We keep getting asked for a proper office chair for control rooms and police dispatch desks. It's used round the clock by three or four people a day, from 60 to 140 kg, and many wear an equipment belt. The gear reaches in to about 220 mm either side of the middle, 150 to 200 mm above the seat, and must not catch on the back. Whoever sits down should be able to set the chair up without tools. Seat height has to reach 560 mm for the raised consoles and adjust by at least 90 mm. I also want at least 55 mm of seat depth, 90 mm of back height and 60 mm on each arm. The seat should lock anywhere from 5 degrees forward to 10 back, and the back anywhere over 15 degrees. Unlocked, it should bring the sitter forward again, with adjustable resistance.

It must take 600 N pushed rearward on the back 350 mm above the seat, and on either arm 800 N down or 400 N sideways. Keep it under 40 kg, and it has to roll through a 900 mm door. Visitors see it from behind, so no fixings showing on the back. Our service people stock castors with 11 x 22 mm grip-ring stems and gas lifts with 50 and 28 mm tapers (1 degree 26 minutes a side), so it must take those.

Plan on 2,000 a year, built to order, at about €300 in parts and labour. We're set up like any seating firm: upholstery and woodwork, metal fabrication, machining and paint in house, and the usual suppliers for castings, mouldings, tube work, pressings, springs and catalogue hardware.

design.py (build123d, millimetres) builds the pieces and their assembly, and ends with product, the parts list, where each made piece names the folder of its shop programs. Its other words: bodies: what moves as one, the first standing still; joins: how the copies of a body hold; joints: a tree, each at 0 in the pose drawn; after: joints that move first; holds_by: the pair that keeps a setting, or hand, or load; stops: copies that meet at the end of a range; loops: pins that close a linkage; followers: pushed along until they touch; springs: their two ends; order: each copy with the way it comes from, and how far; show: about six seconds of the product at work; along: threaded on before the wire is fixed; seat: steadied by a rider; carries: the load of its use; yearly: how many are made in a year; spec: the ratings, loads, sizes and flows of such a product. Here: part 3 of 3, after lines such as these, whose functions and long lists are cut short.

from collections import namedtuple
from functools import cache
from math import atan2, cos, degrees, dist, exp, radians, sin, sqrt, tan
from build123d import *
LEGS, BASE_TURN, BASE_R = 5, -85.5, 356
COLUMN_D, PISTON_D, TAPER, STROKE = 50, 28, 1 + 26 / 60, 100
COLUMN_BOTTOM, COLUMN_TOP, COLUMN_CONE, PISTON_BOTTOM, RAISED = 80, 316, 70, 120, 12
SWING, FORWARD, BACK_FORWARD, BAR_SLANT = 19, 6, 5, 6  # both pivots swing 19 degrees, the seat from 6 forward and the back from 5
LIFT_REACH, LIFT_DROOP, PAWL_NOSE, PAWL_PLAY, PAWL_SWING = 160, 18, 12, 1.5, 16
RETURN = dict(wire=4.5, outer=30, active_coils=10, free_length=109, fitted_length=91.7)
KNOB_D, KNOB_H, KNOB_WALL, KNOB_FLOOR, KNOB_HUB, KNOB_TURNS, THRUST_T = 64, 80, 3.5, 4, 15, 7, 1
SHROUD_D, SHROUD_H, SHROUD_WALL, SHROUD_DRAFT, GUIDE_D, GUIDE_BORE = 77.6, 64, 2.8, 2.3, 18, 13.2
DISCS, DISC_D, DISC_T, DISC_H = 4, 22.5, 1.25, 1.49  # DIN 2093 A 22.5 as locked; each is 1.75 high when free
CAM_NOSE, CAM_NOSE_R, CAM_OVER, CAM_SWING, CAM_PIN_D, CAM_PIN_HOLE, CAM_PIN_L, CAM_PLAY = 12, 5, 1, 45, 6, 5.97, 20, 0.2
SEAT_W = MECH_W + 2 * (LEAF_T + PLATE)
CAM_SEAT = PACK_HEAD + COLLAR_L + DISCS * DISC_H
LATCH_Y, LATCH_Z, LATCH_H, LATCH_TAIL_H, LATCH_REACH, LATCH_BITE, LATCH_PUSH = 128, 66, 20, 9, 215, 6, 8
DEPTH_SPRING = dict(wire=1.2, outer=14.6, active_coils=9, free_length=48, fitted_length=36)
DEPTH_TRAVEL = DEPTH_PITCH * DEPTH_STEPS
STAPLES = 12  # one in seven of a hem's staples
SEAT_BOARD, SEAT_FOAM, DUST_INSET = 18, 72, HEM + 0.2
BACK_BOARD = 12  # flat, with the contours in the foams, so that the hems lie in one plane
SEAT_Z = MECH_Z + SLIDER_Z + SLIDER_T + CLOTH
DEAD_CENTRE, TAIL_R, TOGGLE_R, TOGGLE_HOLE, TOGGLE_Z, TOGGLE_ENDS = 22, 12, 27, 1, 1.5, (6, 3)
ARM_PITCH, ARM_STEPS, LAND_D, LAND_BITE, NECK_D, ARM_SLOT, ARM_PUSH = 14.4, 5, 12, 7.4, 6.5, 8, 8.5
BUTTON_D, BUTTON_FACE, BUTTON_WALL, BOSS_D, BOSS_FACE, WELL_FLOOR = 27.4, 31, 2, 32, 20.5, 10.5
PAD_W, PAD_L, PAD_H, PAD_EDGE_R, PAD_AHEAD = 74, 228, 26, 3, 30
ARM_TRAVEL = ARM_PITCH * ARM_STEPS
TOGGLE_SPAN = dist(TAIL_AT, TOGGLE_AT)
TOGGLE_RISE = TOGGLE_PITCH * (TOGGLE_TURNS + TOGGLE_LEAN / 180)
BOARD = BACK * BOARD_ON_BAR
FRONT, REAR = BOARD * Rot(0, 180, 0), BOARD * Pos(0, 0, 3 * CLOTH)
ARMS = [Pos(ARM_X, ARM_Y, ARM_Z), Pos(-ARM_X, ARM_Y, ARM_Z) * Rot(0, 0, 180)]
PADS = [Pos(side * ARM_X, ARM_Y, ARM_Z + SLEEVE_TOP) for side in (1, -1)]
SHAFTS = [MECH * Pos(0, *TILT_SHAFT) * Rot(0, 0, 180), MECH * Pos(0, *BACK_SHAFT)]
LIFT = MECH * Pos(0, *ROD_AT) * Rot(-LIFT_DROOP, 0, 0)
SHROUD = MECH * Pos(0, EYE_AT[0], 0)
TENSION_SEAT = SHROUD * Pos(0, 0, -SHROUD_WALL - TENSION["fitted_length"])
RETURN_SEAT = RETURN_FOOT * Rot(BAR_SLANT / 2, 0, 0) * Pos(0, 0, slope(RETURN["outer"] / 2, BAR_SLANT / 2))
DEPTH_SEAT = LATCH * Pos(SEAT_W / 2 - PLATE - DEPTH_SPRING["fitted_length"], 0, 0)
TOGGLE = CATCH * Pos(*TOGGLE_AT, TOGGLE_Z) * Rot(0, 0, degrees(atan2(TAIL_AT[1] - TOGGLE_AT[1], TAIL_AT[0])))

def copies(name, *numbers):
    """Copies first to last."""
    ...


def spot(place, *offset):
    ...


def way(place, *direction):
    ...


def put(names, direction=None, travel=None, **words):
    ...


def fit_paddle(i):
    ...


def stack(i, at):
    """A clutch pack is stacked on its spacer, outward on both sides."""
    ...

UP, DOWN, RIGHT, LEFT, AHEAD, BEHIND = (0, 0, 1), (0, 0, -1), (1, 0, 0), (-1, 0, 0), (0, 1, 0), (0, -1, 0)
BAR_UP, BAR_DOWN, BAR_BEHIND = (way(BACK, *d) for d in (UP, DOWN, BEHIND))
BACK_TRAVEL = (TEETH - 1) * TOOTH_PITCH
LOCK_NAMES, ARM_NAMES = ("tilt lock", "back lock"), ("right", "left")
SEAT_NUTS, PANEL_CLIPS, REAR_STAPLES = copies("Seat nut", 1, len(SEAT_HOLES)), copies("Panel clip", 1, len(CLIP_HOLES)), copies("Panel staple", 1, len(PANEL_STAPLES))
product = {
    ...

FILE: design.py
    "stops": [
        *[{"joint": "tilt", "at": end, "between": ["Lock shaft-1", "Fixed channel-1"]} for end in (-FORWARD, SWING - FORWARD)],
        *[{"joint": "back angle", "at": end, "between": ["Lock shaft-2", "Back bracket-1"]} for end in (-BACK_FORWARD, SWING - BACK_FORWARD)],
        {"joint": "height lever", "at": 0, "between": ["Lift pawl-1", "Bridge-1"]}, {"joint": "height lever", "at": PAWL_SWING, "between": ["Lift pawl-1", "Lift cylinder-1"]},
        {"joint": "seat depth", "at": 0, "between": ["Slider screw-5", "Top plate-1"]}, {"joint": "seat depth", "at": DEPTH_TRAVEL, "between": ["Slider screw-1", "Top plate-1"]},
        {"joint": "tension", "at": 0, "between": ["Knob nut-1", "Stop nut-1"]}, {"joint": "tension", "at": 360 * KNOB_TURNS, "between": ["Tension knob-1", "Stop nut-2"]},
        *[{"joint": name, "at": CAM_SWING, "between": [f"Lock lever-{i}", f"Lock shaft-{i}"]} for i, name in enumerate(LOCK_NAMES, 1)],
    ],
    "loops": [{"between": ["eye bolt", "fixed channel"], "type": "slot", "along": UP, "at": spot(SHROUD, 0, 0, 1), "axis": RIGHT}],
    "followers": [{"joint": "release pin", "between": ["Release pin-1", "Lift pawl-1"], "toward": -1},
                  {"joint": "catch", "between": ["Ratchet catch-1", "Ratchet plate-1"], "toward": -1},
                  *[{"joint": f"{name} washer", "between": [f"Cam washer-{i}", f"Lock cam-{2 * i}"], "toward": 1} for i, name in enumerate(LOCK_NAMES, 1)]],

    "springs": [
        {"copy": "Tension spring-1", "from": ["knob", spot(TENSION_SEAT)], "to": ["fixed channel", spot(SHROUD, 0, 0, -SHROUD_WALL)]},
        *[{"copy": f"Cam spring-{i}", "from": ["seat channel", spot(at, SEAT_W / 2, 0, 0)], "to": [f"{name} washer", spot(at, CAM_SEAT, 0, 0)]}
          for i, (name, at) in enumerate(zip(LOCK_NAMES, SHAFTS), 1)],
        {"copy": "Catch spring-1", "from": ["back bar", spot(TOGGLE, 0, 0, TOGGLE_RISE + TOGGLE_ENDS[0])], "to": ["catch", spot(TOGGLE, TOGGLE_SPAN, 0, TOGGLE_ENDS[1])]},
        {"copy": "Return spring-1", "from": ["back bar", spot(RETURN_SEAT)], "to": ["seat channel", spot(RETURN_SEAT, 0, 0, RETURN["fitted_length"])]},
        {"copy": "Depth spring-1", "from": ["depth latch", spot(DEPTH_SEAT)], "to": ["seat channel", spot(DEPTH_SEAT, DEPTH_SPRING["fitted_length"], 0, 0)]},
        *[{"copy": f"Arm spring-{i}", "from": [f"{side} arm", spot(at, WELL_FLOOR, 0, 0)], "to": [f"{side} button", spot(at, BUTTON_FACE - BUTTON_WALL, 0, 0)]}
          for i, (side, at) in enumerate(zip(ARM_NAMES, ARMS), 1)],
    ],
    "order": [  # knob, depth button and pads are moulded in place
        *[{"group": f"pack {i}", "steps": stack(i, at)} for i, at in enumerate(SHAFTS, 1)],
        {"group": "fixed channel", "steps": [
            put("Fixed channel-1"), put("Socket-1", UP, 60), put("Bridge-1", UP, 70),
            put("Lift pawl-1", UP, 60), put("Height lever-1", RIGHT, 110), put(copies("Lever pin", 1, 2), way(LIFT, *UP), 50),
            put("Pivot bush-1", RIGHT, 15), put("Pivot bush-2", LEFT, 15), put("@pack 1", UP, 70), put(copies("Leaf pin", 1, 2), RIGHT, 110),
            put("Eye bolt-1", UP, 220)]},

        {"group": "back bracket", "steps": [
            put("Back bracket-1"), put("Spring stud-1", BAR_UP, 70), put("Pivot bush-3", RIGHT, 15), put("Pivot bush-4", LEFT, 15),
            put("@pack 2", BAR_UP, 70), put(copies("Leaf pin", 3, 4), RIGHT, 110), put("Return spring-1", way(RETURN_SEAT, *UP), 70)]},
        *[{"group": name, "steps": [
            put(f"Lock lever-{i}"), put(f"Lock cam-{2 * i - 1}", way(at, *BEHIND), 15), put(f"Lock cam-{2 * i}", way(at, *AHEAD), 15), *fit_paddle(i),
            put(f"Lock shaft-{i}", way(at, *LEFT), 40), put(f"Cam pin-{i}", way(at, *BEHIND), 25),
            *[put(copy, way(at, *LEFT), 160) for copy in (f"Cam washer-{i}", *copies("Disc spring", (i - 1) * DISCS + 1, i * DISCS)[::-1], f"Lock collar-{i}", f"Cam spring-{i}")]]}
          for i, (name, at) in enumerate(zip(LOCK_NAMES, SHAFTS), 1)],
        {"group": "knob", "steps": [put("Knob nut-1"), put("Tension knob-1", UP, 20), put("Thrust washer-1", UP, 85)]},
        {"group": "depth latch", "steps": [put("Depth latch-1"), put("Depth button-1", LEFT, 25)]},
        {"group": "seat", "steps": [
            put("Seat board-1"), put(SEAT_NUTS, UP, 25), put("Seat foam-1", UP, 30), put("Seat cover-1", UP, 120), put(copies("Staple", 1, STAPLES), DOWN, 15),
            put("Dust sheet-1", DOWN, 20), put("Slider plate-1", DOWN, 20), put(copies("Slider screw", 1, 2), DOWN, 40)]},
        {"group": "bar", "steps": [put("J-bar-1"), put("Ratchet catch-1", AHEAD, 10), put("Catch pin-1", AHEAD, 15), put("Catch spring-1", AHEAD, 15)]},
        {"group": "rear panel", "steps": [
            put("Rear board-1"), put(PANEL_CLIPS, BEHIND, 20), put("Rear foam-1", BEHIND, 30), put("Rear cover-1", BEHIND, 60), put(REAR_STAPLES, AHEAD, 10)]},
        {"group": "back", "steps": [
            put("Back board-1"), put(copies("Back nut", 1, 4), AHEAD, 20), put("Front foam-1", AHEAD, 30), put("Front cover-1", AHEAD, 120),
            put(copies("Staple", STAPLES + 1, 2 * STAPLES), BEHIND, 15), put("Edge bead-1", BEHIND, 20), put(copies("Staple", 2 * STAPLES + 1, 3 * STAPLES), BEHIND, 15),
            put("Ratchet plate-1", BEHIND, 30), put("@bar", BEHIND, 250), put(copies("Back track", 1, 2), BEHIND, 30), put("Back guide-1", BEHIND, 20),
            put(copies("Guide screw", 1, 4), BEHIND, 45), put("@rear panel", BEHIND, 60)]},
        *[step for i, (side, at) in enumerate(zip(ARM_NAMES, ARMS), 1) for step in (
            {"group": f"{side} pad", "steps": [put(f"Pad insert-{i}"), put(f"Arm pad-{i}", UP, 20)]},
            {"group": f"{side} arm", "steps": [
                put(f"Arm bracket-{i}"), put(copies("Arm rivet", 2 * i - 1, 2 * i), way(at, *RIGHT), 12),
                put(f"Arm sleeve-{i}", UP, 170), put(f"Arm plunger-{i}", way(at, *LEFT), 50), put(f"Arm spring-{i}", way(at, *RIGHT), 30),
                put(f"Arm button-{i}", way(at, *RIGHT), 25), put(f"@{side} pad", UP, 20), put(copies("Pad screw", 2 * i - 1, 2 * i), DOWN, 15)]})],
        {"group": "upper chair", "steps": [
            put("Seat channel-1"), put("Top plate-1", UP, 20), put("Spring stud-2", DOWN, 80), put(copies("Wear pad", 1, 2), DOWN, 60),
            put("@fixed channel", DOWN, 90), put("Pivot pin-1", LEFT, 130), put("@back bracket", DOWN, 110), put("Pivot pin-2", LEFT, 130),
            put("Pivot pin-3", LEFT, 130), put(copies("Pin clip", 1, 3), DOWN, 20),
            put("@tilt lock", LEFT, 150), put("Nut washer-1", RIGHT, 30), put("Lock nut-1", RIGHT, 25),
            put("@back lock", RIGHT, 150), put("Nut washer-2", LEFT, 30), put("Lock nut-2", LEFT, 25),
            put("Spring shroud-1", DOWN, 155), put("Stop nut-2", DOWN, 65), put("Tension spring-1", DOWN, 145), put("@knob", DOWN, 100), put("Stop nut-1", DOWN, 25),
            put("Depth spring-1", DOWN, 40), put("@depth latch", LEFT, 130), put("Seat slide-1", RIGHT, 20), put("Seat slide-2", LEFT, 20),
            put("@seat", BEHIND, 420, aside={"Depth latch-1": [LATCH_PUSH, 0, 0], "Depth button-1": [LATCH_PUSH, 0, 0]}), put(copies("Slider screw", 3, 6), DOWN, 40),
            put("@back", BAR_BEHIND, 160), put(copies("Bar screw", 1, 4), BAR_DOWN, 25),
            put("@right arm", RIGHT, 160), put("@left arm", LEFT, 160), put(copies("Arm screw", 1, 6), DOWN, 35),
            *fit_paddle(3)]},
        put("Base-1"), put("Hub ring-1", DOWN, 20),
        *[put([f"Castor {part}-{i}" for part in ("stem", "body", "wheels")], DOWN, 40) for i in range(1, LEGS + 1)],
        put(["Lift column-1", "Lift cylinder-1", "Release pin-1"], UP, 110), put("Upper sleeve-1", UP, 200), put("Lower sleeve-1", UP, 220), put("@upper chair", UP, 60),
    ],
    "show": [
        {"move": {"height lever": PAWL_SWING, "tilt lock": CAM_SWING, "back lock": CAM_SWING, "depth latch": LATCH_PUSH,
                  "right button": ARM_PUSH, "left button": ARM_PUSH}, "seconds": 0.5},
        {"move": {"lift.slide": STROKE - RAISED, "lift.turn": 70}, "seconds": 1.4},
        {"move": {"height lever": 0, "back height": BACK_TRAVEL, "seat depth": DEPTH_TRAVEL, "right arm": ARM_TRAVEL, "left arm": ARM_TRAVEL}, "seconds": 1.2},
        {"move": {"depth latch": 0, "right button": 0, "left button": 0}, "seconds": 0.3},
        {"move": {"tilt": SWING - FORWARD, "back angle": SWING - BACK_FORWARD}, "seconds": 1.2},
        {"move": {"tilt": 0, "back angle": 0, "lift.turn": 180}, "seconds": 1.3},
        {"move": {"tilt lock": 0, "back lock": 0}, "seconds": 0.3},
    ],
    "carries": [{"on": ["Seat cover-1"], "newtons": 1560}],
    "seat": "Seat cover-1",
    "spec": {
        "size": [None, None, 1027], "grams": 35000,
        "loads": [{"on": "Arm pad-1", "newtons": 890, "way": DOWN, "at": spot(PADS[0], 0, PAD_AHEAD, PAD_H)},
                  {"on": "Arm pad-2", "newtons": 445, "way": LEFT, "at": spot(PADS[1], 0, 0, PAD_H / 2)},
                  {"on": "Back board-1", "newtons": 667, "way": BEHIND, "at": spot(FRONT, 0, 406 + SEAT_Z + SEAT_FOAM - BOARD.position.Z, BACK_BOARD)}],
        "work": [{"drive": "height lever", "by": "finger", "out": "release pin", "travel": 2, "newtons": 150}],
    },
}
